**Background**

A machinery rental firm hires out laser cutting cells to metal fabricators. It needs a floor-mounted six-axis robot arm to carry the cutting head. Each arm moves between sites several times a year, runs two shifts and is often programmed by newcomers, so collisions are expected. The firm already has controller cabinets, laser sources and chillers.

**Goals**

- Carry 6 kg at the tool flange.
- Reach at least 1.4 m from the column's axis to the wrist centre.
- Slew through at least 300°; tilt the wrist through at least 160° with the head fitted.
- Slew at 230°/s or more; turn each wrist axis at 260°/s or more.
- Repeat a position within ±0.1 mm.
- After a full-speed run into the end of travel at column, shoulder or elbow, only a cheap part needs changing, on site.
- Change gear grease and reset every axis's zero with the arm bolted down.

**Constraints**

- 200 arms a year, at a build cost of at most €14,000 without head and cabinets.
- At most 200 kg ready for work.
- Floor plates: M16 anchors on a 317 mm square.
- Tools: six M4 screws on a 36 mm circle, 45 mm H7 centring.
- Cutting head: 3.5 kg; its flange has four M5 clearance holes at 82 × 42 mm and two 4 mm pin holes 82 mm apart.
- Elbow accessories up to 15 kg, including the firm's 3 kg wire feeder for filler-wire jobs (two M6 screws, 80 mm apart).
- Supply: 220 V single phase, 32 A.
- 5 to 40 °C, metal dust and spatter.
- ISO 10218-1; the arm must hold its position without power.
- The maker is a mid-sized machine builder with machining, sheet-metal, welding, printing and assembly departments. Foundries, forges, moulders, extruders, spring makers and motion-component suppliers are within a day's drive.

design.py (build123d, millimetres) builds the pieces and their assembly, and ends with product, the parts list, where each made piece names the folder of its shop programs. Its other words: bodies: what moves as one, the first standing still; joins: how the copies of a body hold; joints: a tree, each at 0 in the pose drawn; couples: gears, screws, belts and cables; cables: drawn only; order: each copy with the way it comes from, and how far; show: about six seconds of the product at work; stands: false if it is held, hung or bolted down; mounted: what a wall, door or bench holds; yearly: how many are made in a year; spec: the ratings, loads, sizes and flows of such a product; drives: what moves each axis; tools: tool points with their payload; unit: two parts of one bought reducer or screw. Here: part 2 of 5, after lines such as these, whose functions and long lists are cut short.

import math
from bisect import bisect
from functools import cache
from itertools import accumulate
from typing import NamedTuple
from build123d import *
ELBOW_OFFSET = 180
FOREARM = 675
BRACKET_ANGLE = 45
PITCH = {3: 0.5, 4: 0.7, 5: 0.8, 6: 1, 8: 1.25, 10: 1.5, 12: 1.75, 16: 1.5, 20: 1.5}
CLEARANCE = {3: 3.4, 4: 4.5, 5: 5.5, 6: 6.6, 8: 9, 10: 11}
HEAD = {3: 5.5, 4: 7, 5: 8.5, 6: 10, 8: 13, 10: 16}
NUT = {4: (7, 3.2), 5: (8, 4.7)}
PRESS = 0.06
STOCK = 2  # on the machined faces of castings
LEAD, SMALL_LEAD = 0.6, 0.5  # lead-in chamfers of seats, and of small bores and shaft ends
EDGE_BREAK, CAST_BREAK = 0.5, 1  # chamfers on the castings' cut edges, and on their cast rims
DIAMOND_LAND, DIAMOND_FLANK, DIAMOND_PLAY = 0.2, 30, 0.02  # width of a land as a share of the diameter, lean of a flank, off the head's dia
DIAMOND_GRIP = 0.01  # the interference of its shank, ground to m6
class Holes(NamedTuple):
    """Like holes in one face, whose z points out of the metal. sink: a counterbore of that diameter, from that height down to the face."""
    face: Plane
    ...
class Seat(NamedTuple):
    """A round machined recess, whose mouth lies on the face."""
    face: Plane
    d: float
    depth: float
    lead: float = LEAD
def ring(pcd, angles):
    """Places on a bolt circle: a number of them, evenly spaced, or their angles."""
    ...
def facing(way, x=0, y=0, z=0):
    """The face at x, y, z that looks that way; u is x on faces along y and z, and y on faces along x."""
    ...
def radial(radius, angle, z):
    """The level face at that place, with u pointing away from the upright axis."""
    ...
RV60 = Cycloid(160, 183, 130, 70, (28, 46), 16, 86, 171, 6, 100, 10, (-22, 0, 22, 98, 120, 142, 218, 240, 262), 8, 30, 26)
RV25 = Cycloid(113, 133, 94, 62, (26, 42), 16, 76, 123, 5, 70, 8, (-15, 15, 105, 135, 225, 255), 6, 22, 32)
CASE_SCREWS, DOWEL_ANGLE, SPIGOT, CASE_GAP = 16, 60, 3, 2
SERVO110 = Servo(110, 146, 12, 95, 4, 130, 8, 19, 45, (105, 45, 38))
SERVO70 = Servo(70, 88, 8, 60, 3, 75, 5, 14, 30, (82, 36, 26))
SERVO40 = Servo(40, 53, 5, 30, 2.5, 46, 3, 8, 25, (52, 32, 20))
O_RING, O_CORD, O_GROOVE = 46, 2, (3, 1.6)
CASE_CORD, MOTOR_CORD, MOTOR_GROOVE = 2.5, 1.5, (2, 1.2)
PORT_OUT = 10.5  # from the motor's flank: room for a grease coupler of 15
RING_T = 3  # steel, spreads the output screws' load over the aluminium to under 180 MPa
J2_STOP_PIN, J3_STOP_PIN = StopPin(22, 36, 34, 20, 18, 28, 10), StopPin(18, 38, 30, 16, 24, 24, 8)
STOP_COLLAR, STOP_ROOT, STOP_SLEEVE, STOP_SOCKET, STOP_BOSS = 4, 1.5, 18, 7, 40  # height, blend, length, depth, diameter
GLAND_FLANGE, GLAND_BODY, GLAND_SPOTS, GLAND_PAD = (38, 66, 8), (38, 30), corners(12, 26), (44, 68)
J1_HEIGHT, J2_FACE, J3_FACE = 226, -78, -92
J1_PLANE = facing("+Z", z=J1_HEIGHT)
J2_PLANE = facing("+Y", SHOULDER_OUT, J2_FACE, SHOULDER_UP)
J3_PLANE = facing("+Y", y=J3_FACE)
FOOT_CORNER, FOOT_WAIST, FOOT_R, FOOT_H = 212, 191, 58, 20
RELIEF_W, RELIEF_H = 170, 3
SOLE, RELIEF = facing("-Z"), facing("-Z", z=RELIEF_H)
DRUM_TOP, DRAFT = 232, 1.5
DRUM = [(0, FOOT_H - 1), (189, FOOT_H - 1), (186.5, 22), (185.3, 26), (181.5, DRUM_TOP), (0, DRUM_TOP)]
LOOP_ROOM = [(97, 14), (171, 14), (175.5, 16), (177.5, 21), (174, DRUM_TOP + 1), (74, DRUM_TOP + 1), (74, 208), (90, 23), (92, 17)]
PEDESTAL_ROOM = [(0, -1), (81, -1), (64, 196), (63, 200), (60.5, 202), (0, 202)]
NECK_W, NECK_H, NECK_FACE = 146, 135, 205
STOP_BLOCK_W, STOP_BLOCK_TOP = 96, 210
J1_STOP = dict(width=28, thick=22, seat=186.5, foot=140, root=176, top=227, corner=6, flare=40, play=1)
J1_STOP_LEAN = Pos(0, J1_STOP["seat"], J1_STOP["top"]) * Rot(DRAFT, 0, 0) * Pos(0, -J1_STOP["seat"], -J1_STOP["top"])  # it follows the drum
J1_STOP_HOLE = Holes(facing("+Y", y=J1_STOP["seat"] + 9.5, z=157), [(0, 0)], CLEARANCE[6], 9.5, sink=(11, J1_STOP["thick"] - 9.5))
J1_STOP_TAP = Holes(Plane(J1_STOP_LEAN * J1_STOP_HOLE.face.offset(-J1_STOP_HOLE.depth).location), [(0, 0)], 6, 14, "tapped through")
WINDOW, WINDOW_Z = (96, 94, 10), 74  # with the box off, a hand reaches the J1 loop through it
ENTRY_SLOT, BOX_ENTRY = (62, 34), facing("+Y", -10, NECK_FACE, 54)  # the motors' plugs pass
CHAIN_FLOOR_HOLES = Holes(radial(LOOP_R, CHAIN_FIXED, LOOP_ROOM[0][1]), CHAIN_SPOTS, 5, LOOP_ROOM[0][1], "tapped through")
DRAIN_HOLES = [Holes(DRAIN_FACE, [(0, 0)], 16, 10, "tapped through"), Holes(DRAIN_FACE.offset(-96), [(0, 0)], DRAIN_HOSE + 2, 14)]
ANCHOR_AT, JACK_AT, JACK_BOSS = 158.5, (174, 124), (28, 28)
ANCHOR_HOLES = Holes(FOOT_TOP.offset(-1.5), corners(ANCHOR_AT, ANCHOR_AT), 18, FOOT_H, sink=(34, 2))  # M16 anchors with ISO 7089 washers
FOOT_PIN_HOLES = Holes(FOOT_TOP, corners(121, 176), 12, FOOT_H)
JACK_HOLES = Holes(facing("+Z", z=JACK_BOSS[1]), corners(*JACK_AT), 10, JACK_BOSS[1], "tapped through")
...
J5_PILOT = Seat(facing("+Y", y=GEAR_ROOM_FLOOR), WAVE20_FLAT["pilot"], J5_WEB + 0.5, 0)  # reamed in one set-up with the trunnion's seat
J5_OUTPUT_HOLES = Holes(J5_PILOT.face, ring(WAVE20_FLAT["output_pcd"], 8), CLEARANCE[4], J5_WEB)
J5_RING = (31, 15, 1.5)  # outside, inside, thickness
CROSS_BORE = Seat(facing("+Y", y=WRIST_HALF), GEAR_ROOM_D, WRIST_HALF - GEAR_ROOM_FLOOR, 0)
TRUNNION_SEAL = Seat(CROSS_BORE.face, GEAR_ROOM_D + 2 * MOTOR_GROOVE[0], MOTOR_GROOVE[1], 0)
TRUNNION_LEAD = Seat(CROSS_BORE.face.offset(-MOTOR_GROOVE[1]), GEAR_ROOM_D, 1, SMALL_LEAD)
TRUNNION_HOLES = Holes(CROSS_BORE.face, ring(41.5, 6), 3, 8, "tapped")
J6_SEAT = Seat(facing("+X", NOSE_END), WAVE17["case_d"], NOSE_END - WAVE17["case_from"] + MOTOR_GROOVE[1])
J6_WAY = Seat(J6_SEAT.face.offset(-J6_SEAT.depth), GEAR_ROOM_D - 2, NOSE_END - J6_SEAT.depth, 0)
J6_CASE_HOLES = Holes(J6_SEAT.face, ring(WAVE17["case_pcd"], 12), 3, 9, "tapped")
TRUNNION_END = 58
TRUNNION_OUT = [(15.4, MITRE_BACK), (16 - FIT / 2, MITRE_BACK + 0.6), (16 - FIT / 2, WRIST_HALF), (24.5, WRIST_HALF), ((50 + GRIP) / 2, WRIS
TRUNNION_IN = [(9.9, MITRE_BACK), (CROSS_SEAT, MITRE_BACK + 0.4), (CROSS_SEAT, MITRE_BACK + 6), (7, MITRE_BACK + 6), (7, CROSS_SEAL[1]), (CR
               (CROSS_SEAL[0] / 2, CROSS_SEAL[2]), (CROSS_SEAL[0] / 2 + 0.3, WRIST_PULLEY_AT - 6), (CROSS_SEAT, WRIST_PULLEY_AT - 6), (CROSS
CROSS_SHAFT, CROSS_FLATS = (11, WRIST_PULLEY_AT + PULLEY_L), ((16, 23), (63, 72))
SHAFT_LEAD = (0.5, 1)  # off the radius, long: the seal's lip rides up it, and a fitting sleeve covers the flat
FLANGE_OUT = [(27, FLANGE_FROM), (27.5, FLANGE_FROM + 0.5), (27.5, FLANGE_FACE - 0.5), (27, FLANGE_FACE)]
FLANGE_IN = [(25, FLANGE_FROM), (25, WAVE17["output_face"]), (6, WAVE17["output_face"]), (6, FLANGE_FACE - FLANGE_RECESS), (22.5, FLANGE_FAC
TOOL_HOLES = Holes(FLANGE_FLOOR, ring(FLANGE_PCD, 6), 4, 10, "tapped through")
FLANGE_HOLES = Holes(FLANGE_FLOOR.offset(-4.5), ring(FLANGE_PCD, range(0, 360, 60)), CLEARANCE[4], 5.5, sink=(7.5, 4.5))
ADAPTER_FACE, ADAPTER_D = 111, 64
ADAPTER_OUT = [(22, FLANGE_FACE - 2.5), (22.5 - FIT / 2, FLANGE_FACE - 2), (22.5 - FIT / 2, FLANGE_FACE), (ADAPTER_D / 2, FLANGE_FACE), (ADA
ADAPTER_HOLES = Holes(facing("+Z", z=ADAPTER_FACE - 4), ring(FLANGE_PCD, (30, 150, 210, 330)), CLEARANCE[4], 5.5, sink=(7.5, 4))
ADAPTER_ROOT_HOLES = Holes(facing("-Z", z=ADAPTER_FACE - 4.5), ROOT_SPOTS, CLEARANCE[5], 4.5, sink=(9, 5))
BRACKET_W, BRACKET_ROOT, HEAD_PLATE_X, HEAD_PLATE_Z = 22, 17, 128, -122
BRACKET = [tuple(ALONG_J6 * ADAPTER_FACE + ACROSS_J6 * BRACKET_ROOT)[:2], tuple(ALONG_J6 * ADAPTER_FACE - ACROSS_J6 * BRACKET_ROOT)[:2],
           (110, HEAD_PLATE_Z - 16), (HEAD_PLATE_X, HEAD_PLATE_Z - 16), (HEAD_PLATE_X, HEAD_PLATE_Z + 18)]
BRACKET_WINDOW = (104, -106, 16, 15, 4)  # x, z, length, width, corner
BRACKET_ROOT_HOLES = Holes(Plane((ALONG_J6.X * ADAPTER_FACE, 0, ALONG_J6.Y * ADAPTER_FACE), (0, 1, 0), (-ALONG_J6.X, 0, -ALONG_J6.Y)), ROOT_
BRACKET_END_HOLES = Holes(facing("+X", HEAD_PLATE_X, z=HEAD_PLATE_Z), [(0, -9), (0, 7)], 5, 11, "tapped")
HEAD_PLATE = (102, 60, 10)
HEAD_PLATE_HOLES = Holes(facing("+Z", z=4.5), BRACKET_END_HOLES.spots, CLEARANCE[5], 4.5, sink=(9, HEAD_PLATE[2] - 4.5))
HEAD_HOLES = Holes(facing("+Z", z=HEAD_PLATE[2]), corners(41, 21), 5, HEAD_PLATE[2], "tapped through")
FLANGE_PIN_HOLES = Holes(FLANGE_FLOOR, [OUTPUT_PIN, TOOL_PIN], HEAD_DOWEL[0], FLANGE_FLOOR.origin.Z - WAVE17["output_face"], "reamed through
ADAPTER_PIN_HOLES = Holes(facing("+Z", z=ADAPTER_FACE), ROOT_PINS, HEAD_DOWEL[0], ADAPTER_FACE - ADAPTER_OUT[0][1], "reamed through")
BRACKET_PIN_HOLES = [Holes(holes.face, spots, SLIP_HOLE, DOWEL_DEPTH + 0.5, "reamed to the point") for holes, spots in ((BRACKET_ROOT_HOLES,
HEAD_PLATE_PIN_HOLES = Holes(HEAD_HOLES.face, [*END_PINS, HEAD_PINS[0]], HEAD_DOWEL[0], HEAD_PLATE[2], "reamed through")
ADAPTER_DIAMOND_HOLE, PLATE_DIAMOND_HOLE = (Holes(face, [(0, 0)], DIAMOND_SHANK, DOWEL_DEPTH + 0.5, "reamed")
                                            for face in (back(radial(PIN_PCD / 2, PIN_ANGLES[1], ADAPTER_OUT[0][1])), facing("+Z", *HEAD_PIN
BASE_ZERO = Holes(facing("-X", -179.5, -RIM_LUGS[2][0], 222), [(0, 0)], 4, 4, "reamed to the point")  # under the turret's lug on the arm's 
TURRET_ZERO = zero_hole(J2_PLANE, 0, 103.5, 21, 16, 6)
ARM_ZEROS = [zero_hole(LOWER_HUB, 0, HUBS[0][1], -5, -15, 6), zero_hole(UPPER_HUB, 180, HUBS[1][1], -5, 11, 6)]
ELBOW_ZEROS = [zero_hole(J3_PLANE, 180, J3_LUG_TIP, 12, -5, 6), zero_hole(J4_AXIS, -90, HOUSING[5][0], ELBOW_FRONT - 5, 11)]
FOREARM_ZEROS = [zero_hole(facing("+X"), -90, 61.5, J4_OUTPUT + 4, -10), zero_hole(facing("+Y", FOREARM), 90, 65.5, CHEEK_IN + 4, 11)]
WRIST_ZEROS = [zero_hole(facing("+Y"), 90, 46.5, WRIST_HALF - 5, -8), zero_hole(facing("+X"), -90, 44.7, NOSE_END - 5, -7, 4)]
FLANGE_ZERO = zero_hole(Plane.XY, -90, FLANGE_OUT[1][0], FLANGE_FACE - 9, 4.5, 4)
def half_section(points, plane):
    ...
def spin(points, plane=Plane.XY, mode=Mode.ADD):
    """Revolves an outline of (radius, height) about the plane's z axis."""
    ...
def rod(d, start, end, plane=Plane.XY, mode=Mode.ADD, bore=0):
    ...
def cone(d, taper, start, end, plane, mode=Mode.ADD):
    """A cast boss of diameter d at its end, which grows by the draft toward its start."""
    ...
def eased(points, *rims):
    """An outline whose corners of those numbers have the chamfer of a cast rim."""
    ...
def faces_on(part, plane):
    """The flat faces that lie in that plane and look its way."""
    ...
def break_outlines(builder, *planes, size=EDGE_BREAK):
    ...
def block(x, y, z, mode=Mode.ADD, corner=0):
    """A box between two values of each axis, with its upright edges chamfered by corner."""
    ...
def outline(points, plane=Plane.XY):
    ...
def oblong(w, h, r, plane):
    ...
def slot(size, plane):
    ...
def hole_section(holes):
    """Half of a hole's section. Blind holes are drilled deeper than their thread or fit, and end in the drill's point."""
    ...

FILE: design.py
def drill(*groups):
    """Cuts groups of holes into the piece that is being built."""
    cutters = []
    for holes in groups:
        cutter = Solid.revolve(half_section(hole_section(holes), Plane.XY).face(), 360, Axis.Z)
        cutters += [holes.face.location * Pos(u, v) * cutter for u, v in holes.spots]
    add(cutters, mode=Mode.SUBTRACT)


def bore(*seats):
    for seat in seats:
        r = seat.d / 2
        mouth = [(r + seat.lead, 0.01), (r + seat.lead, 0), (r, -seat.lead)] if seat.lead else [(r, 0.01)]
        spin([(0, 0.01), *mouth, (r, -seat.depth), (0, -seat.depth)], seat.face, Mode.SUBTRACT)


def machine(features):
    bore(*(f for f in features if isinstance(f, Seat)))
    drill(*(f for f in features if isinstance(f, Holes)))


def o_ring_groove(plane):
    middle = O_RING + O_CORD
    rod(middle + O_GROOVE[0], -O_GROOVE[1], 0.5, plane, Mode.SUBTRACT, middle - O_GROOVE[0])


def section(x, y0, y1, z0, z1, n, mid, slope, count):
    """The outline across x: y0 to y1 wide at the parting mid, z0 to z1 high. n: how full it is above and below; both halves lean in by slope."""
    y, half, edges = (y0 + y1) / 2, (y1 - y0) / 2, []
    for high, power in zip((z1 - mid, z0 - mid), n):
        lean = min(slope * abs(high), 0.6 * half)
        turns = [k * math.pi / 400 for k in range(401)]
        rise = [abs(math.sin(t)) ** (2 / power) if 0 < k < 400 else 0 for k, t in enumerate(turns)]
        fine = [Vector(x, y + (half - lean * r) * math.copysign(abs(math.cos(t)) ** (2 / power), math.cos(t)) * (k != 200), mid + high * r) for k, (t, r) in enumerate(zip(turns, rise))]
        run = [0, *accumulate((b - a).length for a, b in zip(fine, fine[1:]))]
        spots = [(bisect(run, s := run[-1] * k / count) - 1, s) for k in range(1, count)]
        points = [fine[0], *(fine[i] + (fine[i + 1] - fine[i]) * ((s - run[i]) / (run[i + 1] - run[i])) for i, s in spots), fine[-1]]
        ways = [Vector(0, -lean, way * high).normalized() * (run[-1] / count) for way in (1, -1)]
        edges.append(Edge.make_spline(points, ways, parameters=list(range(count + 1)), scale=False))
    return Wire(edges)


def hub_end(row, depth, mid):
    """Rows that close a link's end like a hub about z."""
    x, y0, y1, z0, z1, above, below = row
    y, rows = (y0 + y1) / 2, []
    for f in (0.12, 0.2, 0.3, 0.4, 0.5, 0.6, 0.7, 0.8, 0.87, 0.93, 0.97, 0.99, 1):
        out = math.sqrt(1 - f * f)
        up, down = ((1 - out ** n) ** (1 / n) for n in (above, below))
        rows.append((x + depth * (1 - out), y + (y0 - y) * f, y + (y1 - y) * f, mid + (z0 - mid) * down, mid + (z1 - mid) * up, 2 + (above - 2) * f, 2 + (below - 2) * f))
    return rows


def even(rows, step):
    """Rows at even steps, on curves that pass through the given ones and never overshoot them."""
    steps = [math.hypot(b[0] - a[0], max(abs(v - u) for u, v in zip(a[1:5], b[1:5]))) for a, b in zip(rows, rows[1:])]
    rates = [[(v - u) / h for u, v in zip(a, b)] for a, b, h in zip(rows, rows[1:], steps)]
    slopes = [rates[0], *([2 * p * q / (p + q) if p * q > 0 else 0 for p, q in zip(a, b)] for a, b in zip(rates, rates[1:])), rates[-1]]
    out, count = [], max(round(sum(steps) / step), 8)
    for i in range(count):
        s, k = i * sum(steps) / (count - 1), 0
        while k < len(steps) - 1 and s > steps[k]:
            s, k = s - steps[k], k + 1
        t, h = s / steps[k], steps[k]
        out.append(tuple((1 + 2 * t) * (1 - t) ** 2 * a + t * (1 - t) ** 2 * h * p + t * t * (3 - 2 * t) * b + t * t * (t - 1) * h * q
                         for a, b, p, q in zip(rows[k], rows[k + 1], slopes[k], slopes[k + 1])))
    return out


def flowing(rows, at, wall=0.0, mid=0.0, hubs=None, between=None, count=12, step=18):
    """A smooth solid along the plane's x through rows (x, y0, y1, z0, z1, n), with draft from the parting z = mid.
    wall: the room inside instead; hubs: radii that close the two ends; between: only that stretch of x."""
    rows = [(*r[:5], *(r[5] if isinstance(r[5], tuple) else (r[5], r[5]))) for r in rows]
    if hubs:
        rows = hub_end(rows[0], hubs[0], mid) + rows[1:-1] + hub_end(rows[-1], -hubs[1], mid)[::-1]
    if between:
        fine = even(rows, 1)
        inside = [r for r in fine if between[0] <= r[0] <= between[1]]
        rows = [(between[0], *inside[0][1:]), *inside[step:-step // 2:step], (between[1], *inside[-1][1:])]
    rows = even(rows, step)
    near = [(rows[max(k - 1, 0)], rows[min(k + 1, len(rows) - 1)]) for k in range(len(rows))]
    steep = [[min(math.hypot(1, (b[i] - a[i]) / (b[0] - a[0])), 4) for i in range(1, 5)] for a, b in near]
    rows = [(r[0], *(r[i + 1] + wall * s[i] * (-1) ** i for i in range(4)), r[5:]) for r, s in zip(rows, steep)]
    return Solid.make_loft([at * section(*r, mid, math.tan(math.radians(DRAFT)) * max(s[:2]), count) for r, s in zip(rows, steep)])


UPRIGHT = Plane((0, 0, 0), (0, 0, 1), (0, 1, 0))  # rows along z, with x across and y deep


def wedge(points, half):
    """A lug of that outline on the parting, half wide to each side, with draft."""
    for way in (1, -1):
        extrude(outline(points, Plane.XZ), half, dir=(0, way, 0), taper=DRAFT)


# ================================================================ Base
@cache
def base_skin():
    with BuildPart() as skin:
        with BuildSketch() as foot:
            with BuildLine():
                for turn in range(4):
                    ThreePointArc(*(Vector(p).rotate(Axis.Z, 90 * turn) for p in ((FOOT_CORNER, -FOOT_CORNER), (FOOT_WAIST, 0), (FOOT_CORNER, FOOT_CORNER))))
            make_face()
            fillet(foot.vertices(), FOOT_R)
        extrude(amount=FOOT_H, taper=DRAFT)
        spin(DRUM)
        for x, y in JACK_HOLES.spots:
            cone(JACK_BOSS[0] - 2, 5, FOOT_H - 1, JACK_BOSS[1], facing("+Z", x, y))
        extrude(oblong(NECK_W + 6, 2 * 34, 3, facing("+Z", y=NECK_FACE - 30)), NECK_H, taper=1.2)
        extrude(oblong(STOP_BLOCK_W + 3, 40, 5, facing("+Z", y=NECK_FACE - 20.2, z=NECK_H - 1)), STOP_BLOCK_TOP - NECK_H + 1, taper=1.2)
        extrude(J1_STOP_LEAN * stop_outline(pocket=True), NECK_FACE - J1_STOP["seat"], dir=J1_STOP_TAP.face.z_dir, mode=Mode.SUBTRACT)
    return skin.part


def stop_outline(pocket=False):
    """The J1 stop pin, or the pocket that it stands in."""
    s = J1_STOP
    half, play, flare = s["width"] / 2, s["play"], (s["top"] - s["root"]) * math.tan(math.radians(s["flare"]))
    side = [(half + play, s["foot"] - play), (half + 2 * play, s["root"]), (half + 2 * play + flare, s["top"])] if pocket else [(half, s["foot"]), (half, s["top"])]
    with BuildSketch(Plane.XZ.offset(-s["seat"])) as sketch:
        Polygon(*side, *[(-x, z) for x, z in side[::-1]], align=None)
        fillet(sketch.vertices().group_by(Axis.Y)[0], s["corner"])
    return sketch.sketch


@cache
def base_room():
    with BuildPart() as room:
        spin(LOOP_ROOM)
        extrude(oblong(104, NECK_H - 30, 10, facing("+Y", y=150, z=(NECK_H + 10) / 2)), NECK_FACE - 160, taper=2)
        extrude(oblong(*WINDOW, facing("+Y", y=NECK_FACE, z=WINDOW_Z)), 14, both=True)
        block((-90, 90), (NECK_FACE, NECK_FACE + 30), (-3, DRUM_TOP))
    return room.part


def sole_mouths(base):
    return [mouth for pad in faces_on(base, SOLE) for mouth in pad.inner_wires()]


def relief_mouths(base):
    """The edges where the relief under the foot runs out, between the four pads."""
    return [edge for edge in faces_on(base, RELIEF)[0].outer_wire().edges() if min(abs(edge.center().X), abs(edge.center().Y)) < 1]


@cache
def make_base():
    with BuildPart() as base:
        add(base_skin())
        add(base_room(), mode=Mode.SUBTRACT)
        spin(PEDESTAL_ROOM, mode=Mode.SUBTRACT)
        rod(160, J1_HEIGHT + SPIGOT, DRUM_TOP + 1, mode=Mode.SUBTRACT)
        for w, l in ((RELIEF_W, 500), (500, RELIEF_W)):
            Box(w, l, 2 * RELIEF_H, mode=Mode.SUBTRACT)
        break_outlines(base, SOLE)
        chamfer([*relief_mouths(base.part), *faces_on(base.part, RELIEF)[0].inner_wires()[0].edges()], EDGE_BREAK)
        machine([*BASE_SEAT.values(), ANCHOR_HOLES, FOOT_PIN_HOLES, JACK_HOLES, J1_STOP_TAP, BOX_HOLES, EARTH_HOLE, CHAIN_FLOOR_HOLES, *DRAIN_HOLES, BASE_ZERO])
        chamfer([edge for mouth in sole_mouths(base.part) for edge in mouth.edges()], EDGE_BREAK)
        for x, y in ANCHOR_HOLES.spots:
            cone(ANCHOR_HOLES.sink[0], 45, EDGE_BREAK / 2, -EDGE_BREAK, facing("+Z", x, y, FOOT_H), Mode.SUBTRACT)
        o_ring_groove(J1_PLANE)
    return base.part


def make_j1_stop_pin():
    with BuildPart() as pin:
        extrude(stop_outline(), J1_STOP["thick"], dir=(0, 1, 0))
        drill(J1_STOP_HOLE)
    return pin.part


def stop_pin_outline(pin):
    """From the thread's tip, over its relief and the collar, to the shank's end."""
    r, pitch, shank = pin.thread / 2, PITCH[pin.thread], pin.shank / 2
    return [(r - 1.2, -pin.stud), (r, 1.2 - pin.stud), (r, -2 * pitch), (r - 1, -2 * pitch), (r - 1, 0), (pin.collar / 2, 0), (pin.collar / 2, STOP_COLLAR),
            (shank + STOP_ROOT, STOP_COLLAR), (shank, STOP_COLLAR + STOP_ROOT), (shank, pin.length - 1), (shank - 1, pin.length)]


def stop_socket_hole(pin):
    return Holes(facing("+Z", z=pin.length), [(0, 0)], pin.key, STOP_SOCKET + 1 + 0.3 * pin.key, "blind")


def stop_pin(pin):
    with BuildPart() as stop:
        spin([(0, -pin.stud), *stop_pin_outline(pin), (0, pin.length)])
        drill(stop_socket_hole(pin))
        with BuildSketch(Plane.XY.offset(pin.length)):
            RegularPolygon(pin.key / 2 + 0.05, 6, major_radius=False)
        extrude(amount=-STOP_SOCKET, mode=Mode.SUBTRACT)
    return stop.part


def make_j2_stop_pin():
    return stop_pin(J2_STOP_PIN)


def make_j3_stop_pin():
    return stop_pin(J3_STOP_PIN)


def bent_strip(points):
    """The section of a strip of the box, from its middle line."""
    with BuildSketch(Plane.YZ) as strip:
        with BuildLine():
            FilletPolyline(*points, radius=BEND_R + SHEET / 2)
        trace(line_width=SHEET)
    return strip.sketch


BOX_BACK = facing("+Y", y=NECK_FACE + SHEET)
BOX_BACK_HOLES = Holes(BOX_BACK, BOX_HOLES.spots, CLEARANCE[5], SHEET)
BOX_EARTH_HOLE = BOX_BACK_HOLES._replace(spots=EARTH_HOLE.spots)
STANDOFF_HOLES = Holes(BOX_BACK, [(BOARD_X + u, -BOARD_Z - v) for u, v in BOARD_SPOTS], 4.2, SHEET)
LIP_HOLES = {s: Holes(PANEL_PLANE, [(u, v) for u, v in PANEL_SPOTS if v * s > 0], CLEARANCE[4], SHEET) for s in (1, -1)}
PANEL_FACE = facing("+Z", z=SHEET)
PANEL_HOLES = Holes(PANEL_FACE, PANEL_SPOTS, 5, SHEET)  # wide, for the welded box's tolerance
CONNECTOR_HOLES = Holes(PANEL_FACE, [(x + u, y + v) for x, y in CONNECTOR_AT for u, v in CONNECTOR_SPOTS], CLEARANCE[4], SHEET)
BOX_SIDE = [(NECK_FACE, BOX_LOW - SHEET / 2), (FLOOR_KINK, BOX_LOW - SHEET / 2), tuple(FRONT_LOW + (TILT_OUT - TILT_UP) * SHEET / 2)[:2],
            tuple(FRONT_HIGH + (TILT_OUT + TILT_UP) * SHEET / 2)[:2], (ROOF_BEND.X, BOX_HIGH + SHEET / 2), (NECK_FACE, BOX_HIGH + SHEET / 2)]


def make_box_floor():
    with BuildPart() as floor:
        extrude(bent_strip(BOX_FLOOR), BOX_W / 2, both=True)
        extrude(slot(ENTRY_SLOT, BOX_ENTRY), SHEET, mode=Mode.SUBTRACT)
        drill(BOX_BACK_HOLES, BOX_EARTH_HOLE, STANDOFF_HOLES, LIP_HOLES[-1])
    return floor.part


def make_box_roof():
    with BuildPart() as roof:
        extrude(bent_strip(BOX_ROOF), BOX_W / 2, both=True)
        drill(LIP_HOLES[1])
    return roof.part


def make_box_side():
    with BuildPart() as side:
        extrude(outline(BOX_SIDE), SHEET, dir=(0, 0, 1))
    return side.part


def make_panel():
    with BuildPart() as panel:
        with BuildSketch():
            RectangleRounded(PANEL_W, PANEL_H, 2)
            with Locations(*CONNECTOR_AT):
                RectangleRounded(*CONNECTOR_CUT, 2, mode=Mode.SUBTRACT)
        extrude(amount=SHEET)
        drill(PANEL_HOLES, CONNECTOR_HOLES)
    return panel.part


def make_battery_board():
    with BuildPart() as board:
        with BuildSketch():
            Rectangle(*BOARD_SIZE)
            with Locations(*BOARD_SPOTS):
                Circle(1.6, mode=Mode.SUBTRACT)
            with Locations(*[(x, row + y) for row in CELL_ROWS for x, y in HOLDER_PEGS]):
                Circle(1.3, mode=Mode.SUBTRACT)
        extrude(amount=BOARD_T)
    return board.part


# ================================================================ Turret
def ball_section():
    with BuildSketch(Plane(J2_PLANE.origin - J2_PLANE.z_dir * J2_FACE, J2_PLANE.x_dir, -J2_PLANE.y_dir)) as ball:
        with BuildLine():
            Polyline((0, BALL[0][1]), *BALL[:3])
            RadiusArc(BALL[2], BALL[3], -135)
            RadiusArc(BALL[3], BALL[4], -98)
            Polyline(BALL[4], (0, BALL[4][1]), (0, BALL[0][1]))
        make_face()
    return ball.sketch


def make_hood():
    with BuildPart() as hood:
        for inset, mode in ((0, Mode.ADD), (HOOD_WALL, Mode.SUBTRACT)):
            with BuildSketch(Plane.XY.offset(RIM_BOTTOM)) as plan:
                Polygon(*HOOD, align=None)
                if inset:
                    offset(amount=-inset, kind=Kind.INTERSECTION)
            extrude(plan.sketch, HOOD_TOP - RIM_BOTTOM - inset, dir=(0, 0, 1), mode=mode)
        for y, _ in HOOD_TAPS.spots:
            block((-270, -180), (y - 8, y + 8), (RIM_BOTTOM, HOOD_TAPS.face.origin.Z + 8))
        extrude(outline(HOOD), HOOD_TOP, dir=(0, 0, 1), mode=Mode.INTERSECT)
        spin(DISC, mode=Mode.SUBTRACT)
        add(Pos(-0.3, 0, 0) * flowing(NECK, UPRIGHT), mode=Mode.SUBTRACT)
        drill(HOOD_HOLES)
    return hood.part


def chain_boss():
    return oblong(*CHAIN_BOSS, 6, CHAIN_BOSS_FACE)


@cache
def turret_skin():
    with BuildPart() as skin:
        add(flowing(NECK, UPRIGHT))
        cone(2 * BALL[0][0] + 14, 2, -60, BALL[2][1] - J2_FACE - 0.5, J2_PLANE, Mode.SUBTRACT)
        revolve(ball_section(), Axis(J2_PLANE.origin, J2_PLANE.z_dir))
        spin(DISC)
        wedge(J1_LUG, J1_LUG_W / 2)
        wedge(J1_LUG_ROOT, J1_LUG_ROOT_W / 2)
        (inner, _), (outer, _), root = J1_LUG[0], J1_LUG[2], J1_LUG_ROOT[3][1]
        extrude(outline([(s * (J1_LUG_W / 2 + w), root + h) for s in (1, -1) for w, h in ((J1_LUG_BLEND, 0), (-1, -J1_LUG_BLEND - 1))[::s]], Plane.YZ.offset(inner + 0.5)), outer - inner - 1, dir=(1, 0, 0))
        for s in (1, -1):
            loft([outline([(165, low), (front, low), (front, edge), (front - top + edge, top), (165, top)], Plane.XZ.offset(s * y)) for y, low, front, edge, top in J1_GUSSET])
        for x, y in RIM_LUGS:
            face = facing("+Y" if y > 0 else "-Y", x, y, RIM_BOTTOM + RIM_LUG[1] / 2)
            extrude(oblong(RIM_LUG[0], RIM_LUG[1] - 2, 3, face), -30, taper=-DRAFT)
        extrude(oblong(*EYE_LUG, 3, EYE_LUG_FACE), -64, taper=-DRAFT)
        (x, y, z), rib = J2_PINS[0].origin, 60  # the forward pin stands on the end of a rib
        for reach, taper in ((y - STOCK, DRAFT), (24, 30)):
            extrude(oblong(STOP_BOSS + rib + 4, STOP_BOSS + 4, STOP_BOSS, facing("+Y", x - rib / 2, 0, z)), reach, taper=taper)
        cone(STOP_BOSS, 3, J2_PINS[1].origin.Y, STOCK, J2_PINS[1])
        extrude(oblong(*TURRET_PAD, TURRET_ENTRY), RIM_BOTTOM + 16 - ENTRY_TOP)
        for (x, z), height in zip(LIFT_POINTS, (19, 60)):
            cone(LIFT_BOSS, 10 if x > 0 else 3, z - height, z, facing("+Z", x))
        extrude(chain_boss(), -45)
    return skin.part


def well(plane, unit, sizes, depth, stock=0):
    """The outline of the well that a motor stands in."""
    floor = unit.motor_at + stock
    return [(0, floor), (sizes[0] / 2 - 3, floor), (sizes[0] / 2, floor + 3), (sizes[1] / 2, floor + depth), (0, floor + depth)]


@cache
def turret_room():
    with BuildPart() as room:
        add(flowing(NECK_ROOM, UPRIGHT))
        rod(206, -30, 200, J2_PLANE, Mode.SUBTRACT)
        rod(238, -30, 38, J2_PLANE, Mode.SUBTRACT)
        spin([(r, y - J2_FACE) for r, y in BALL_ROOM], J2_PLANE)
        rod(208, 0, RV60.motor_at - 8, J1_PLANE, Mode.SUBTRACT)
        rod(J1_WELL[1] + 2 * WELL_WALL - 4, 0, 350, J1_PLANE, Mode.SUBTRACT)
        spin(DISC_ROOM)
        extrude(chain_boss(), -66, mode=Mode.SUBTRACT)
        with BuildSketch(Plane.XZ) as mouth:
            with BuildLine():
                Spline(*J1_MOUTH)
                Polyline(J1_MOUTH[-1], (J1_MOUTH[-1][0], 600), (J1_MOUTH[0][0], 600), J1_MOUTH[0])
            make_face()
        extrude(mouth.sketch, 120, both=True)
    return room.part


ENTRY_PLANE = radial(ENTRY_R, ENTRY_ANGLE, RIM_BOTTOM)
ENTRY_DEPTH, WELL_DEPTHS = 96, (240, 100)
WELL_FLOOR = 2  # the cast floor stands so far above the motor's machined seat
MOTOR_SEATS = [Seat(plane.offset(RV60.motor_at + WELL_FLOOR + 1), SERVO110.corners + 3, WELL_FLOOR + 1, 0) for plane in (J1_PLANE, J2_PLANE)]


@cache
def make_turret():
    with BuildPart() as turret:
        add(turret_skin())
        add(turret_room(), mode=Mode.SUBTRACT)
        for plane, sizes, depth in zip((J1_PLANE, J2_PLANE), (J1_WELL, J2_WELL), WELL_DEPTHS):
            spin(well(plane, RV60, sizes, depth, WELL_FLOOR), plane, Mode.SUBTRACT)
        extrude(slot(ENTRY_SLOT, ENTRY_PLANE), ENTRY_DEPTH, mode=Mode.SUBTRACT)
        machine([*MOTOR_SEATS, *J1_SEAT.values(), *J2_SEAT.values(), HOOD_TAPS, *LIFT_HOLES, *J2_PIN_HOLES, TURRET_GLAND_HOLES, EYE_HOLE, *MARK_HOLES, CHAIN_BOSS_HOLES, TURRET_ZERO])
    return turret.part


# ================================================================ Lower arm
ARM_ROWS = [(*row, ARM_FULL) for row in ARM]


def arm_body(wall=0.0, between=None):
    return flowing(ARM_ROWS, UPRIGHT, wall, ARM_PARTING, (96, 76), between)


def teardrop(pocket, y, grow=0):
    (x0, z0), r0, (x1, z1), r1, _ = pocket
    a, b = Vector(x0, z0), Vector(x1, z1)
    way = (b - a).normalized()
    lean = math.degrees(math.acos((r0 - r1) / (b - a).length))
    r0, r1 = r0 + grow, r1 + grow
    left, right = way.rotate(Axis.Z, lean), way.rotate(Axis.Z, -lean)
    with BuildSketch(facing("-Y", y=y)) as drop:
        with BuildLine():
            ThreePointArc(a + left * r0, a - way * r0, a + right * r0)
            Line(a + right * r0, b + right * r1)
            ThreePointArc(b + right * r1, b + way * r1, b + left * r1)
            Line(b + left * r1, a + left * r0)
        make_face()
    return drop.sketch

@cache
def lower_arm_skin():
    with BuildPart() as relief:
        with BuildSketch(facing("-Y", y=ARM_PARTING - 22)):
            with BuildLine():
                ThreePointArc(*CREASE)
            trace(line_width=4)
        extrude(amount=70)
        add(arm_body(-1.5, (140, 620)), mode=Mode.INTERSECT)
    with BuildPart() as skin:
        add(arm_body())
        add(relief.part)
        for pad in CROWN_PADS:
            extrude(oblong(*CROWN_PAD, 7, facing("-Y", *pad)), -16, taper=-8)
        for face, radius, _ in HUBS:
            root = ARM_PARTING - face.origin.Y + 1
            spin(eased([(0, root), (radius + (SPIGOT - root) * math.tan(math.radians(DRAFT)), root), (radius, SPIGOT), (0, SPIGOT)], 2), face)
        for (radius, angle, tip), (length, width, corner) in zip(J2_LUGS, J2_LUG_SIZES):
            (x, z), = ring(2 * radius, [angle])
            top = Plane((x, tip, z), (-z, 0, x), (0, 1, 0))
            extrude(oblong(length, width, corner, Plane(top.from_local_coords(((length - width) / 2, 0)), top.x_dir, top.z_dir)), ARM_PARTING - tip, taper=-3)
        cone(STOP_BOSS - 4, 3, ARM_PARTING - J3_PIN.origin.Y, STOCK, J3_PIN)
        for plane in ARM_SLOTS:
            extrude(oblong(*ARM_PAD, plane), -9, taper=-8)
        cone(14, 5, -12, 0, ARM_EARTH_HOLE.face)
    return skin.part


@cache
def lower_arm_room():
    with BuildPart() as room:
        add(arm_body(ARM_WALL, ARM_ROOM))
        for bay in ARM_BAYS:
            loft([oblong(width, depth, corner, facing("+Z", x, BAY_FLOOR - depth / 2, z)) for z, x, width, depth, corner in bay])
        for pocket, (face, _, plate), end, ((x, z), top, _) in zip(POCKETS, HUBS, ARM_ROOM, POSTS):
            with BuildPart() as hollow:
                loft([teardrop(pocket, pocket[4], -2), teardrop(pocket, POCKET_MOUTH, 0.5)])
                cone(2 * pocket[1] - 8, 2, pocket[4] - face.origin.Y - 1, -plate - 2, face)
                cone(POST_D, 3, -pocket[4] - 1, -top + 2, facing("-Y", x, 0, z), Mode.SUBTRACT)
                way = math.copysign(1, end - z)
                rod(PASSAGE_D, z + way * 16, end + way * 6, facing("+Z", pocket[2][0] - 4, pocket[4] - 22))
            add(hollow.part)
        for plane in ARM_SLOTS:
            extrude(slot(ARM_SLOT, plane.offset(-4)), 16, both=True)
    return room.part


@cache
def make_lower_arm():
    with BuildPart() as arm:
        add(lower_arm_skin())
        add(lower_arm_room(), mode=Mode.SUBTRACT)
        machine([*ARM_SEATS[0].values(), *ARM_SEATS[1].values(), *POST_HOLES, *CROWN_HOLES, *CLIP_HOLES, *ARM_GLAND_HOLES, J3_PIN_HOLE, ARM_EARTH_HOLE, *ARM_ZEROS])
        for face, _, _ in HUBS:
            o_ring_groove(face)
    return arm.part


def make_hose_holder():
    h = HOLDER
    with BuildPart() as holder:
        with BuildSketch():
            with Locations((0, h["offset"])):
                Circle(h["outer"])
                Circle(h["inner"], mode=Mode.SUBTRACT)
                Rectangle(2 * h["outer"], h["outer"], align=(Align.CENTER, Align.MIN), mode=Mode.SUBTRACT)
                with GridLocations(h["outer"] + h["inner"], 0, 2, 1):
                    Circle(h["horn"] / 2)
        extrude(amount=h["depth"])
        Cylinder(POST_D / 2, h["foot"], align=(Align.CENTER, Align.CENTER, Align.MIN))
        drill(Holes(facing("+Z", z=h["foot"]), [(0, 0)], CLEARANCE[6], h["foot"], sink=(13, h["depth"])))
        for end in BAR_ENDS:
            extrude(BAR_FACE.location * outline(BAR_SOCKET + [(-v, w) for v, w in BAR_SOCKET[::-1]], end), PRONG_W / 2 + PRONG_PLAY, both=True, mode=Mode.SUBTRACT)
    return holder.part


def make_holder_bar():
    """It shuts the holder over the hoses."""
    with BuildPart() as bar:
        extrude(oblong(*HOLDER_BAR[:2], 3, Plane.XY), HOLDER_BAR[2])
        for end in BAR_ENDS:
            for s in (-1, 1):
                extrude(outline([(s * v, w) for v, w in BAR_PRONG[::s]], end), PRONG_W / 2, both=True)
    return bar.part


def pressure_ring(outer, inner, thickness, holes):
    with BuildPart() as plate:
        with BuildSketch():
            Circle(outer / 2)
            Circle(inner / 2, mode=Mode.SUBTRACT)
            with Locations(*holes.spots):
                Circle(holes.d / 2, mode=Mode.SUBTRACT)
        extrude(amount=thickness)
    return plate.part


def hub_ring(seats, unit):
    outer = seats["floor"].d - 1
    return pressure_ring(outer, 2 * unit.output_pcd - outer, RING_T, seats["holes"])


def make_j2_pressure_ring():
    return hub_ring(ARM_SEATS[0], RV60)


def make_j3_pressure_ring():
    return hub_ring(ARM_SEATS[1], RV25)


def make_j5_pressure_ring():
    return pressure_ring(*J5_RING, J5_OUTPUT_HOLES)


# ================================================================ Elbow
def ear_outline(x, inset=0):
    """The belt housing's ear, seen along J4."""
    root, tip = (h - inset for h in EAR_HALF)
    with BuildSketch(J4_AXIS.offset(x)) as ear:
        Polygon((0, -root), (EAR_END - inset, -tip), (EAR_END - inset, tip), (0, root), align=None)
        fillet(ear.vertices().group_by(Axis.X)[-1], EAR_CORNER - inset)
    return ear.sketch


def junction_outline(y, grow=0):
    return oblong(JUNCTION_SIZE[0] + 2 * grow, JUNCTION_SIZE[1] + 2 * grow, JUNCTION_R + grow, facing("-Y", JUNCTION_X, y, ELBOW_OFFSET))


def cast_junction(y, grow):
    """As cast, the junction box narrows toward its mouth by the draft."""
    return junction_outline(y, grow + (y - JUNCTION_FACE) * math.tan(math.radians(1.1)))


@cache
def elbow_skin(stock=0):
    with BuildPart() as ear:
        extrude(ear_outline(ELBOW_REAR), 45)
        extrude(outline([(EAR_FRONT[0], 0), (EAR_FRONT[1], EAR_END + 1), (130, EAR_END + 1), (130, 0)]), 300, dir=(0, 0, 1), mode=Mode.SUBTRACT)
        with BuildPart(mode=Mode.SUBTRACT):  # a cast chamfer round the motor's face
            block((J4_MOTOR_FACE - CAST_BREAK, EAR_FRONT[0]), (J4_FACE_FROM, EAR_END + 1), [ELBOW_OFFSET + s * EAR_HALF[0] for s in (-1, 1)])
            extrude(ear_outline(J4_MOTOR_FACE - 2 * CAST_BREAK, -CAST_BREAK), 10, taper=45, mode=Mode.SUBTRACT)
    with BuildPart() as skin:
        add(flowing(ELBOW_NECK, UPRIGHT))
        spin(eased(BARREL, 1, 4), facing("+Y"))
        spin(eased(HOUSING, 5), J4_AXIS)
        add(ear.part)
        loft([cast_junction(0, SPIGOT_STEP), cast_junction(JUNCTION_FACE - stock if stock else JUNCTION_FACE + SPIGOT_L, SPIGOT_STEP)])
        if not stock:
            extrude(junction_outline(JUNCTION_FACE + SPIGOT_L), SPIGOT_L)
        reach, width, y0, y1 = FEEDER_RIBS
        for x in (FEEDER_X - reach, FEEDER_X + reach):
            for y in (y0, y1):
                extrude(oblong(width + 3, 40, 3, facing("+Y", x, 0, FEEDER_SEAT - 17)), y, taper=1.2)
        if not stock:
            block((60, 200), (-40, 70), (FEEDER_SEAT, FEEDER_SEAT + 10), Mode.SUBTRACT)
        extrude(oblong(ENTRY_PAD[0] + 2, ENTRY_PAD[1] + 2, 8, facing("+Y", ELBOW_ENTRY[0], 10, ELBOW_ENTRY[1])), ENTRY_PAD[2] - 10, taper=2)
        extrude(oblong(*GLAND_PAD, 8, ELBOW_ENTRY_PLANE), -22, taper=-2)
        for angle in J3_STOPS:
            (x, z), = ring(2 * J3_LUG_TIP - J3_LUG[0], [angle])
            for y in (J3_LUG_END, 12):
                extrude(oblong(J3_LUG[0] + 4, J3_LUG[1] + 4, 6, Plane((x, 0, z), (x, 0, z), (0, 1, 0))), y, taper=DRAFT)
        for x, z in BARREL_BARS:
            for y in BARREL_BAR[2:]:
                extrude(oblong(*BARREL_BAR[:2], 3, facing("+Y", x, 0, z)), y, taper=DRAFT)
        extrude(oblong(*REAR_BOX, 4, REAR_BOX_FACE), -60, taper=-DRAFT)
    return skin.part


@cache
def elbow_room():
    with BuildPart() as room:
        add(flowing(ELBOW_NECK, UPRIGHT, 6, between=(-18, 150)))
        rod(150, -10, 140, J3_PLANE, Mode.SUBTRACT)
        loft([cast_junction(-20, -JUNCTION_WALL - 1), cast_junction(JUNCTION_FACE - STOCK - 1, -JUNCTION_WALL)])
        extrude(oblong(REAR_BOX[0], REAR_BOX[1] - 12, 6, facing("-Y", *REAR_BOX_FACE.origin + (6, 6, 0))), -20)
        rod(132.5, 192, 260, J4_AXIS, Mode.SUBTRACT)
        for u, v in BLOCK_EARS:
            extrude(slot((BLOCK_BOSS, 2 * BLOCK_BOSS), facing("+Y", BLOCK_X + u, BLOCK_Y - STOCK, ELBOW_OFFSET + v + math.copysign(BLOCK_BOSS / 2, v))), 18, mode=Mode.SUBTRACT)
        spin(HOUSING_ROOM, J4_AXIS)
    with BuildPart() as chamber:
        rod(2 * (HOUSING[1][0] - EAR_WALL), ELBOW_REAR - 1, CHAMBER_FLOOR, J4_AXIS)
        extrude(ear_outline(ELBOW_REAR - 1, EAR_WALL), CHAMBER_FLOOR - ELBOW_REAR + 1)
    return room.part, chamber.part


J3_MOTOR_SEAT = Seat(J3_PLANE.offset(RV25.motor_at + WELL_FLOOR + 1), SERVO70.frame + 2 * PORT_OUT + 13, WELL_FLOOR + 1, 0)


@cache
def make_elbow():
    with BuildPart() as elbow:
        add(elbow_skin())
        for room in elbow_room():
            add(room, mode=Mode.SUBTRACT)
        spin(well(J3_PLANE, RV25, J3_WELL, 66, WELL_FLOOR), J3_PLANE, Mode.SUBTRACT)
        spin(BARREL_ROOM, facing("+Y"), Mode.SUBTRACT)
        block((J4_MOTOR_FACE, J4_MOTOR_FACE + 10), (J4_FACE_FROM, EAR_END + 1), (ELBOW_OFFSET - 56, ELBOW_OFFSET + 56), Mode.SUBTRACT)
        extrude(slot(ELBOW_SLOT, ELBOW_ENTRY_PLANE), -22, mode=Mode.SUBTRACT)
        break_outlines(elbow, BELT_COVER_HOLES.face, size=CAST_BREAK)
        break_outlines(elbow, FEEDER_HOLES.face)
        machine([J3_MOTOR_SEAT, *J3_SEAT.values(), J4_MOUTH, J4_PILOT, J4_WAY, PLATE_RECESS, PLATE_SEAT, J4_MOTOR_WAY])
        drill(J4_FIXED_HOLES, PLATE_HOLES, J4_MOTOR_HOLES, BELT_COVER_HOLES, FEEDER_HOLES, BLANK_HOLES, ELBOW_GLAND_HOLES, BLOCK_HOLES, *SKIRT_HOLES, EAR_HOLES, *ELBOW_ZEROS)
    return elbow.part


SKIRT_GAP, GASKET, GASKET_GAP = 0.8, 3, 2  # the foam is squeezed by a third


def make_junction_cover():
    out = SKIRT_GAP + COVER_WALL
    with BuildPart() as cover:
        loft([junction_outline(JUNCTION_FACE + COVER_SKIRT, out), junction_outline(JUNCTION_FACE - 2, out), junction_outline(COVER_OUT, -7)], ruled=True)
        fillet(cover.faces().sort_by(Axis.Y)[0].edges(), 10)
        loft([junction_outline(JUNCTION_FACE + COVER_SKIRT, SKIRT_GAP), junction_outline(JUNCTION_FACE - GASKET_GAP, SKIRT_GAP)], mode=Mode.SUBTRACT)
        for holes in SKIRT_HOLES:  # pads, through which the screws clamp
            for u, v in holes.spots:
                rod(9, 0, out - 1, Plane(holes.face.from_local_coords((u, v)), z_dir=holes.face.z_dir))
        loft([junction_outline(JUNCTION_FACE + COVER_SKIRT, 0.02), junction_outline(JUNCTION_FACE - GASKET_GAP, 0.02)], mode=Mode.SUBTRACT)
        loft([junction_outline(JUNCTION_FACE - GASKET_GAP, -5), junction_outline(COVER_OUT + COVER_WALL, -11)], mode=Mode.SUBTRACT)
        drill(*(h._replace(face=h.face.offset(out), d=CLEARANCE[4], depth=out, kind="drilled", sink=(9, 1)) for h in SKIRT_HOLES))
    return cover.part


def make_gasket():
    with BuildPart() as gasket:
        extrude(junction_outline(JUNCTION_FACE, -1), GASKET)
        extrude(junction_outline(JUNCTION_FACE, -5), GASKET, mode=Mode.SUBTRACT)
    return gasket.part


BELT_COVER_SINKS = BELT_COVER_HOLES._replace(face=BELT_COVER_HOLES.face.offset(BELT_COVER_T - 1), d=CLEARANCE[4], depth=BELT_COVER_T - 1, kind="drilled", sink=(7.5, 3))


def belt_cover_casting(stock=0):
    with BuildPart() as cover:
        extrude(ear_outline(ELBOW_REAR + stock, -0.08 * stock), -BELT_COVER_T - stock, taper=3)
        cone(2 * HOUSING[1][0] - 0.6 + 0.05 * stock, 3, ELBOW_REAR + stock, ELBOW_REAR - BELT_COVER_T, J4_AXIS)
        spin(DOME, J4_AXIS)
        spin(DOME_ROOM, J4_AXIS, Mode.SUBTRACT)
    return cover.part


def make_belt_cover():
    with BuildPart() as cover:
        add(belt_cover_casting())
        drill(BELT_COVER_SINKS, CONDUIT_HOLE)
    return cover.part


def groove_flank(od, grow=0):
    """One side of a groove that lies on +x, from its root to the tooth's tip, moved so far into the gap: the root's middle and end, and the start, middle and end of the tip's round."""
    root, lean = Vector(od / 2 - GROOVE_DEPTH + GROOVE_R, 0), math.radians(GROOVE_FLARE)
    along, aside = Vector(math.cos(lean), math.sin(lean)), Vector(-math.sin(lean), math.cos(lean))
    foot = root + aside * (GROOVE_R + TIP_R)
    tip = foot + along * (math.sqrt(foot.dot(along) ** 2 + (od / 2 - TIP_R) ** 2 - foot.length ** 2) - foot.dot(along))
    ways = (-aside, (tip.normalized() - aside).normalized(), tip.normalized())
    return [root - Vector(GROOVE_R - grow, 0), root + aside * (GROOVE_R - grow), *(tip + way * (TIP_R + grow) for way in ways)]


def grooves(od, teeth, start, end):
    """Cuts a pulley's grooves; the first lies on +x."""
    root, *side = groove_flank(od + 0.02)  # the tip's round runs out just above the land
    sides = [[Vector(p.X, s * p.Y) for p in (*side, side[-1] * 1.1)] for s in (1, -1)]
    with BuildSketch() as gap:
        with BuildLine():
            ThreePointArc(sides[0][0], root, sides[1][0])
            for points in sides:
                Line(*points[:2])
                ThreePointArc(*points[1:4])
            Polyline(*sides[0][3:], *sides[1][:2:-1])
        make_face()
    with BuildSketch(Plane.XY.offset(start)) as gaps:
        with PolarLocations(0, teeth):
            add(gap.sketch)
    extrude(gaps.sketch, end - start, dir=(0, 0, 1), mode=Mode.SUBTRACT)


def make_drive_shaft():
    with BuildPart() as shaft:
        spin(DRIVE_SHAFT_OUT + DRIVE_SHAFT_IN)
        grooves(LARGE_OD, LARGE_TEETH, SHAFT_END, SHAFT_END + DRIVE_TEETH)
        drill(*SOCKET_SCREWS)
    return shaft.part


BEARING_PLATE_HOLES = Holes(facing("-Z", z=92), PLATE_HOLES.spots, CLEARANCE[4], PLATE_AT - 92)


def make_bearing_plate():
    with BuildPart() as plate:
        spin(BEARING_PLATE_OUT + BEARING_PLATE_IN[::-1])
        extrude(slot(PLATE_ENTRY_SLOT, PLATE_ENTRY), 11, mode=Mode.SUBTRACT)
        drill(BEARING_PLATE_HOLES)
    return plate.part


def make_shaft_guard():
    with BuildPart() as guard:
        rod(GUARD_D, GUARD_FROM, GUARD_TO, bore=GUARD_D - 2 * GUARD_WALL)
    return guard.part


CABLE_TUBE_OUT = [(TUBE_D / 2 - 0.4, TUBE_TO), ((TUBE_D + PRESS) / 2, TUBE_TO - 1), ((TUBE_D + PRESS) / 2, J4_OUTPUT), (TUBE_OUTER / 2, J4_OUTPUT), (TUBE_OUTER / 2, TUBE_FROM)]


def make_cable_tube():
    with BuildPart() as tube:
        spin(CABLE_TUBE_OUT + [(TUBE_BORE / 2, TUBE_FROM), (TUBE_BORE / 2, TUBE_TO)])
    return tube.part


TEETH_FROM = PULLEY["hub"] + PULLEY["flange"]
TEETH_TO = TEETH_FROM + PULLEY["teeth"]
PULLEY_OUT = [(PULLEY["hub_d"] / 2, 0), (PULLEY["hub_d"] / 2, PULLEY["hub"]), (PULLEY["flange_d"] / 2, PULLEY["hub"]), (PULLEY["flange_d"] / 2, TEETH_FROM), (SMALL_OD / 2, TEETH_FROM),
              (SMALL_OD / 2, TEETH_TO), ((PULLEY["spigot_d"] + PRESS) / 2, TEETH_TO), ((PULLEY["spigot_d"] + PRESS) / 2, PULLEY_L - 0.3), (PULLEY["spigot_d"] / 2 - 0.3, PULLEY_L)]
PULLEY_IN = [(PULLEY["bore"] / 2 + out, z) for out, z in ((SMALL_LEAD, PULLEY_L), (0, PULLEY_L - SMALL_LEAD), (0, SMALL_LEAD), (SMALL_LEAD, 0))]


def make_pulley():
    with BuildPart() as pulley:
        spin(PULLEY_OUT + PULLEY_IN)
        grooves(SMALL_OD, SMALL_TEETH, TEETH_FROM, TEETH_TO)
        drill(PULLEY_SCREW)
    return pulley.part


def make_pulley_ring():
    with BuildPart() as flange:
        rod(PULLEY["flange_d"], 0, PULLEY["flange"], bore=PULLEY["spigot_d"])
    return flange.part


# ================================================================ Forearm
def across(rows, n):
    return [(x, z0, z1, -half, half, n) for x, z0, z1, half in rows]


def both_sides(half):
    return [(0, half[0][1]), *half, *[(r, -y) for r, y in half[-2::-1]], (0, -half[0][1])]


def fork_gap(grow=0):
    """The gap between the cheeks, with its elliptic nose."""
    with BuildSketch(Plane.XY.offset(-90)) as gap:
        with BuildLine():
            EllipticalCenterArc((FORK_APEX + FORK_NOSE, 0), FORK_NOSE + grow, CHEEK_IN + grow, start_angle=90, arc_size=180)
            Polyline(*[(x, s * (CHEEK_IN + grow)) for x, s in ((FORK_APEX + FORK_NOSE, -1), (FOREARM + 90, -1), (FOREARM + 90, 1), (FORK_APEX + FORK_NOSE, 1))])
        make_face()
    return gap.sketch


@cache
def forearm_skin():
    with BuildPart() as skin:
        add(flowing(across(FOREARM_ROWS, FOREARM_FULL), Plane.XZ, count=24))
        extrude(outline([(FOREARM_ROWS[0][0] + x, y) for x, y in ((0.5, 0), (3, 95), (-5, 95), (-5, -95), (3, -95))]), 150, both=True, mode=Mode.SUBTRACT)  # draft
        add(flowing(across(ROOT, 2), Plane.XZ))
        spin(both_sides(CHEEK), facing("+Y", FOREARM))
    return skin.part


@cache
def forearm_room(stock=0):
    with BuildPart() as room:
        add(flowing(across(FOREARM_ROWS, FOREARM_FULL - 2), Plane.XZ, FOREARM_WALL, between=(FOREARM_ROWS[0][0] + 9, FOREARM - 5), count=24))
        add(flowing(across(ROOT_ROOM, 2), Plane.XZ))
        spin(both_sides(CHEEK_ROOM), facing("+Y", FOREARM))
        extrude(fork_gap(FORK_WALL), 220, dir=(0, 0, 1), mode=Mode.SUBTRACT)
        for side in SIDES:
            block(WEBS[side], [side * y for y in WEB_Y], (-30, 130), Mode.SUBTRACT)
            rod(MOTOR_PAD[0], -5, stock, MOTOR_PLANES[side], Mode.SUBTRACT)
            rod(CHEEK_PAD_D, -5, stock, CHEEK_PLANES[side], Mode.SUBTRACT)
            for (x, z), angle in zip(COVER_SPOTS, COVER_BOSS_WAYS):
                along = Vector(1, 0, 0).rotate(Axis.Y, -angle)
                foot = Vector(x, side * COVER_BOSS_FROM, z) + along * (COVER_BOSS[0] - COVER_BOSS[1]) / 2
                extrude(slot(COVER_BOSS, Plane(foot, along, (0, side, 0))), 37, taper=-2, mode=Mode.SUBTRACT)
    return room.part


@cache
def forearm_shell():
    """The forearm with its two covers, as one."""
    with BuildPart() as shell:
        add(forearm_skin())
        add(forearm_room(), mode=Mode.SUBTRACT)
    return shell.part


def slice_of(y0, y1):
    block((200, 800), (y0, y1), (-100, 150), Mode.INTERSECT)


@cache
def make_forearm():
    with BuildPart() as forearm:
        add(forearm_shell())
        slice_of(-SEAM, SEAM)
        extrude(fork_gap(), 220, dir=(0, 0, 1), mode=Mode.SUBTRACT)
        bore(ROOT_SEAT, TUBE_SEAT, J5_SEAT, SUPPORT_SEAT, *MOTOR_WINDOWS.values())
        drill(ROOT_HOLES, GROMMET_HOLE, J5_CASE_HOLES, *COVER_HOLES.values(), *MOTOR_PLATE_HOLES.values(), *FOREARM_ZEROS)
    return forearm.part


def forearm_cover(side):
    with BuildPart() as cover:
        add(forearm_shell())
        slice_of(side * SEAM, side * 100)
        bore(CAP_SEATS[side])
        drill(COVER_SINKS[side])
    return cover.part


def make_left_cover():
    return forearm_cover(1)


def make_right_cover():
    return forearm_cover(-1)


CAP_OUT = [((CAP_BORE + PRESS) / 2 - 0.5, -4.5), ((CAP_BORE + PRESS) / 2, -3.7), ((CAP_BORE + PRESS) / 2, 0), (CAP_D / 2, 0), (CAP_D / 2, CAP_T - 1), (CAP_D / 2 - 1.5, CAP_T)]
CAP_IN = [(CAP_BORE / 2 - 3, -4.5), (CAP_BORE / 2 - 3, -1), (0, -1)]


def make_wrist_cap():
    with BuildPart() as cap:
        spin(CAP_OUT + [(0, CAP_T)] + CAP_IN[::-1])
    return cap.part


MOTOR_TAPS = Holes(facing("-Z"), ring(SERVO40.pcd, 4), SERVO40.screw, PLATE_T, "tapped through")
PLATE_SLOT = (7.5, CLEARANCE[4])


def make_motor_plate():
    with BuildPart() as plate:
        with BuildSketch():
            Circle(MOTOR_PAD[0] / 2 + 2)
            with Locations((0, 6)):
                Rectangle(2 * MOTOR_PAD[0], 64, mode=Mode.INTERSECT)
            Circle(SERVO40.pilot / 2 + 0.15, mode=Mode.SUBTRACT)
            with Locations(*ring(PLATE_PCD, PLATE_ANGLES)):
                SlotOverall(*PLATE_SLOT, mode=Mode.SUBTRACT)
        extrude(amount=PLATE_T)
        drill(MOTOR_TAPS)
    return plate.part


# ================================================================ Wrist and tool
def wrist_skin(stock=0):
    with BuildPart() as skin:
        spin(both_sides([(WRIST_DISCS[0][0], WRIST_HALF + stock)] * bool(stock) + WRIST_DISCS), facing("+Y"))
        spin(NOSE[:-1] + [(NOSE[-2][0], NOSE_END + stock)] * bool(stock) + [(0, NOSE_END + stock)], facing("+X"))
    return skin.part

def make_wrist_body():
    with BuildPart() as wrist:
        add(wrist_skin())
        break_outlines(wrist, J5_RECESS.face, CROSS_BORE.face, J6_SEAT.face)
        machine([J5_RECESS, J5_OUTPUT_SEAT, CROSS_BORE, TRUNNION_SEAL, TRUNNION_LEAD, J5_PILOT, J6_SEAT, J6_WAY, J5_OUTPUT_HOLES, TRUNNION_HOLES, J6_CASE_HOLES, *WRIST_PORTS, *WRIST_ZEROS])
        rod(J5_GROOVE_D + MOTOR_GROOVE[0], -MOTOR_GROOVE[1], 0.5, J5_OUTPUT_FACE, Mode.SUBTRACT, J5_GROOVE_D - MOTOR_GROOVE[0])
    return wrist.part


TRUNNION_SCREW_HOLES = Holes(facing("+Z", z=TRUNNION_END), TRUNNION_HOLES.spots, CLEARANCE[3], TRUNNION_END - WRIST_HALF)


def make_trunnion():
    with BuildPart() as trunnion:
        spin(TRUNNION_OUT + TRUNNION_IN[::-1])
        drill(TRUNNION_SCREW_HOLES)
    return trunnion.part


def shaft_outline(d, start, end, lead=(SMALL_LEAD, SMALL_LEAD)):
    """A plain shaft with a lead-in at both ends."""
    r, (off, long) = d / 2, lead
    return [(0, start), (r - off, start), (r, start + long), (r, end - long), (r - off, end), (0, end)]


CROSS_SHAFT_OUT = shaft_outline(PULLEY["bore"], *CROSS_SHAFT, SHAFT_LEAD)


def make_cross_shaft():
    with BuildPart() as shaft:
        spin(CROSS_SHAFT_OUT)
        for span in CROSS_FLATS:
            block((FLAT, 5), (-5, 5), span, Mode.SUBTRACT)
    return shaft.part


def make_tool_flange():
    with BuildPart() as flange:
        spin(FLANGE_OUT + FLANGE_IN[::-1])
        drill(TOOL_HOLES, FLANGE_HOLES, FLANGE_PIN_HOLES, FLANGE_ZERO)
    return flange.part


def make_adapter():
    with BuildPart() as adapter:
        spin([(0, ADAPTER_OUT[0][1]), *ADAPTER_OUT, (0, ADAPTER_FACE)])
        drill(ADAPTER_HOLES, ADAPTER_ROOT_HOLES, ADAPTER_PIN_HOLES, ADAPTER_DIAMOND_HOLE)
    return adapter.part


def make_bracket():
    x, z, length, width, corner = BRACKET_WINDOW
    with BuildPart() as bracket:
        with BuildSketch(Plane.XZ):
            Polygon(*BRACKET, align=None)
            with Locations((x, z)):
                RectangleRounded(length, width, corner, rotation=-BRACKET_ANGLE, mode=Mode.SUBTRACT)
        extrude(amount=BRACKET_W / 2, both=True)
        drill(BRACKET_ROOT_HOLES, BRACKET_END_HOLES, *BRACKET_PIN_HOLES)
    return bracket.part


def make_head_plate():
    with BuildPart() as plate:
        extrude(oblong(*HEAD_PLATE[:2], 3, Plane.XY), HEAD_PLATE[2])
        drill(HEAD_PLATE_HOLES, HEAD_HOLES, HEAD_PLATE_PIN_HOLES, PLATE_DIAMOND_HOLE)
    return plate.part


# ================================================================ Bought parts
@cache
def make_screw(standard, d, length):
    """ISO 4762 cap screw, ISO 7380 button head screw or ISO 4026 set screw."""
    tip = [(0, -length), (d / 2 - min(0.12 * d, 0.6), -length), (d / 2, min(0.12 * d, 0.6) - length), (d / 2, 0)]
    r = HEAD[d] / 2
    head = {"ISO4762": [(r, 0), (r, 0.9 * d), (0.9 * r, d)], "ISO7380": [(0.95 * d, 0), (0.95 * d, 0.08 * d), (0.86 * d, 0.22 * d), (0.39 * d, 0.55 * d)], "ISO4026": []}[standard]
    top = head[-1][1] if head else 0
    key = {"ISO4762": 0.8, "ISO7380": 0.6, "ISO4026": 0.5}[standard] * d
    with BuildPart() as screw:
        spin(tip + head + [(0, top)])
        with BuildSketch(Plane.XY.offset(top)):
            RegularPolygon(key / 2, 6, major_radius=False)
        extrude(amount=-(0.55 if standard == "ISO4762" else 0.4) * d, mode=Mode.SUBTRACT)
    return screw.part


@cache
def make_ring(*points):
    """A plain round part from its outline of (radius, height)."""
    with BuildPart() as part:
        spin(points)
    return part.part


def make_sleeve(outer, inner, start, end):
    return make_ring((inner / 2, start), (outer / 2, start), (outer / 2, end), (inner / 2, end))


def make_dowel(d, length):
    edge = min(d / 10, 0.6)
    return make_ring((0, 0), (d / 2 - edge, 0), (d / 2, edge), (d / 2, length - edge), (d / 2 - edge, length), (0, length))


def make_diamond_dowel(d, shank, head, shank_d=None):
    """The head bears on two lands, on y. It is pressed in with x toward the spigot or dowel that centres the joint."""
    r, land, lean = (d - DIAMOND_PLAY) / 2, DIAMOND_LAND * d / 2, math.tan(math.radians(DIAMOND_FLANK))
    waist, root = land + math.sqrt(r * r - land * land) * lean, ((shank_d or d) + DIAMOND_GRIP) / 2
    with BuildPart() as dowel:
        with BuildSketch(Plane.XY.offset(shank)):
            Circle(r)
            Polygon((waist, 0), (0, waist / lean), (-waist, 0), (0, -waist / lean), align=None, mode=Mode.INTERSECT)
        extrude(amount=head)
        add(make_dowel(d, shank + head), mode=Mode.INTERSECT)
        spin([(0, 0), (root - SMALL_LEAD, 0), (root, SMALL_LEAD), (root, shank), (0, shank)])
    return dowel.part


def make_nut(d):
    flats, height = NUT[d]
    with BuildPart() as nut:
        with BuildSketch():
            RegularPolygon(flats / 2, 6, major_radius=False, rotation=30)
            Circle(d / 2, mode=Mode.SUBTRACT)
        extrude(amount=height)
    return nut.part


def make_weld_stud():
    d, length, collar = EARTH_STUD
    return make_ring((0, 0), (d / 2 + 0.75, 0), (d / 2 + 0.75, collar), (d / 2, collar), (d / 2, length), (0, length))


def make_ring_terminal():
    with BuildPart() as terminal:
        rod(10, 0, 1, bore=5.3)
        block((4, 12), (-2, 2), (0, 1))
        rod(5, 9, 17, facing("+X", z=2.6), bore=3)
    return terminal.part


def make_bearing(size, outer):
    d, big, width = size
    split = d + 0.32 * (big - d)
    return make_sleeve(big, split + 0.5, 0, width) if outer else make_sleeve(split, d, 0, width)


@cache
def make_o_ring(bore, cord):
    with BuildPart() as seal:
        Torus((bore + cord) / 2, cord / 2)
    return seal.part
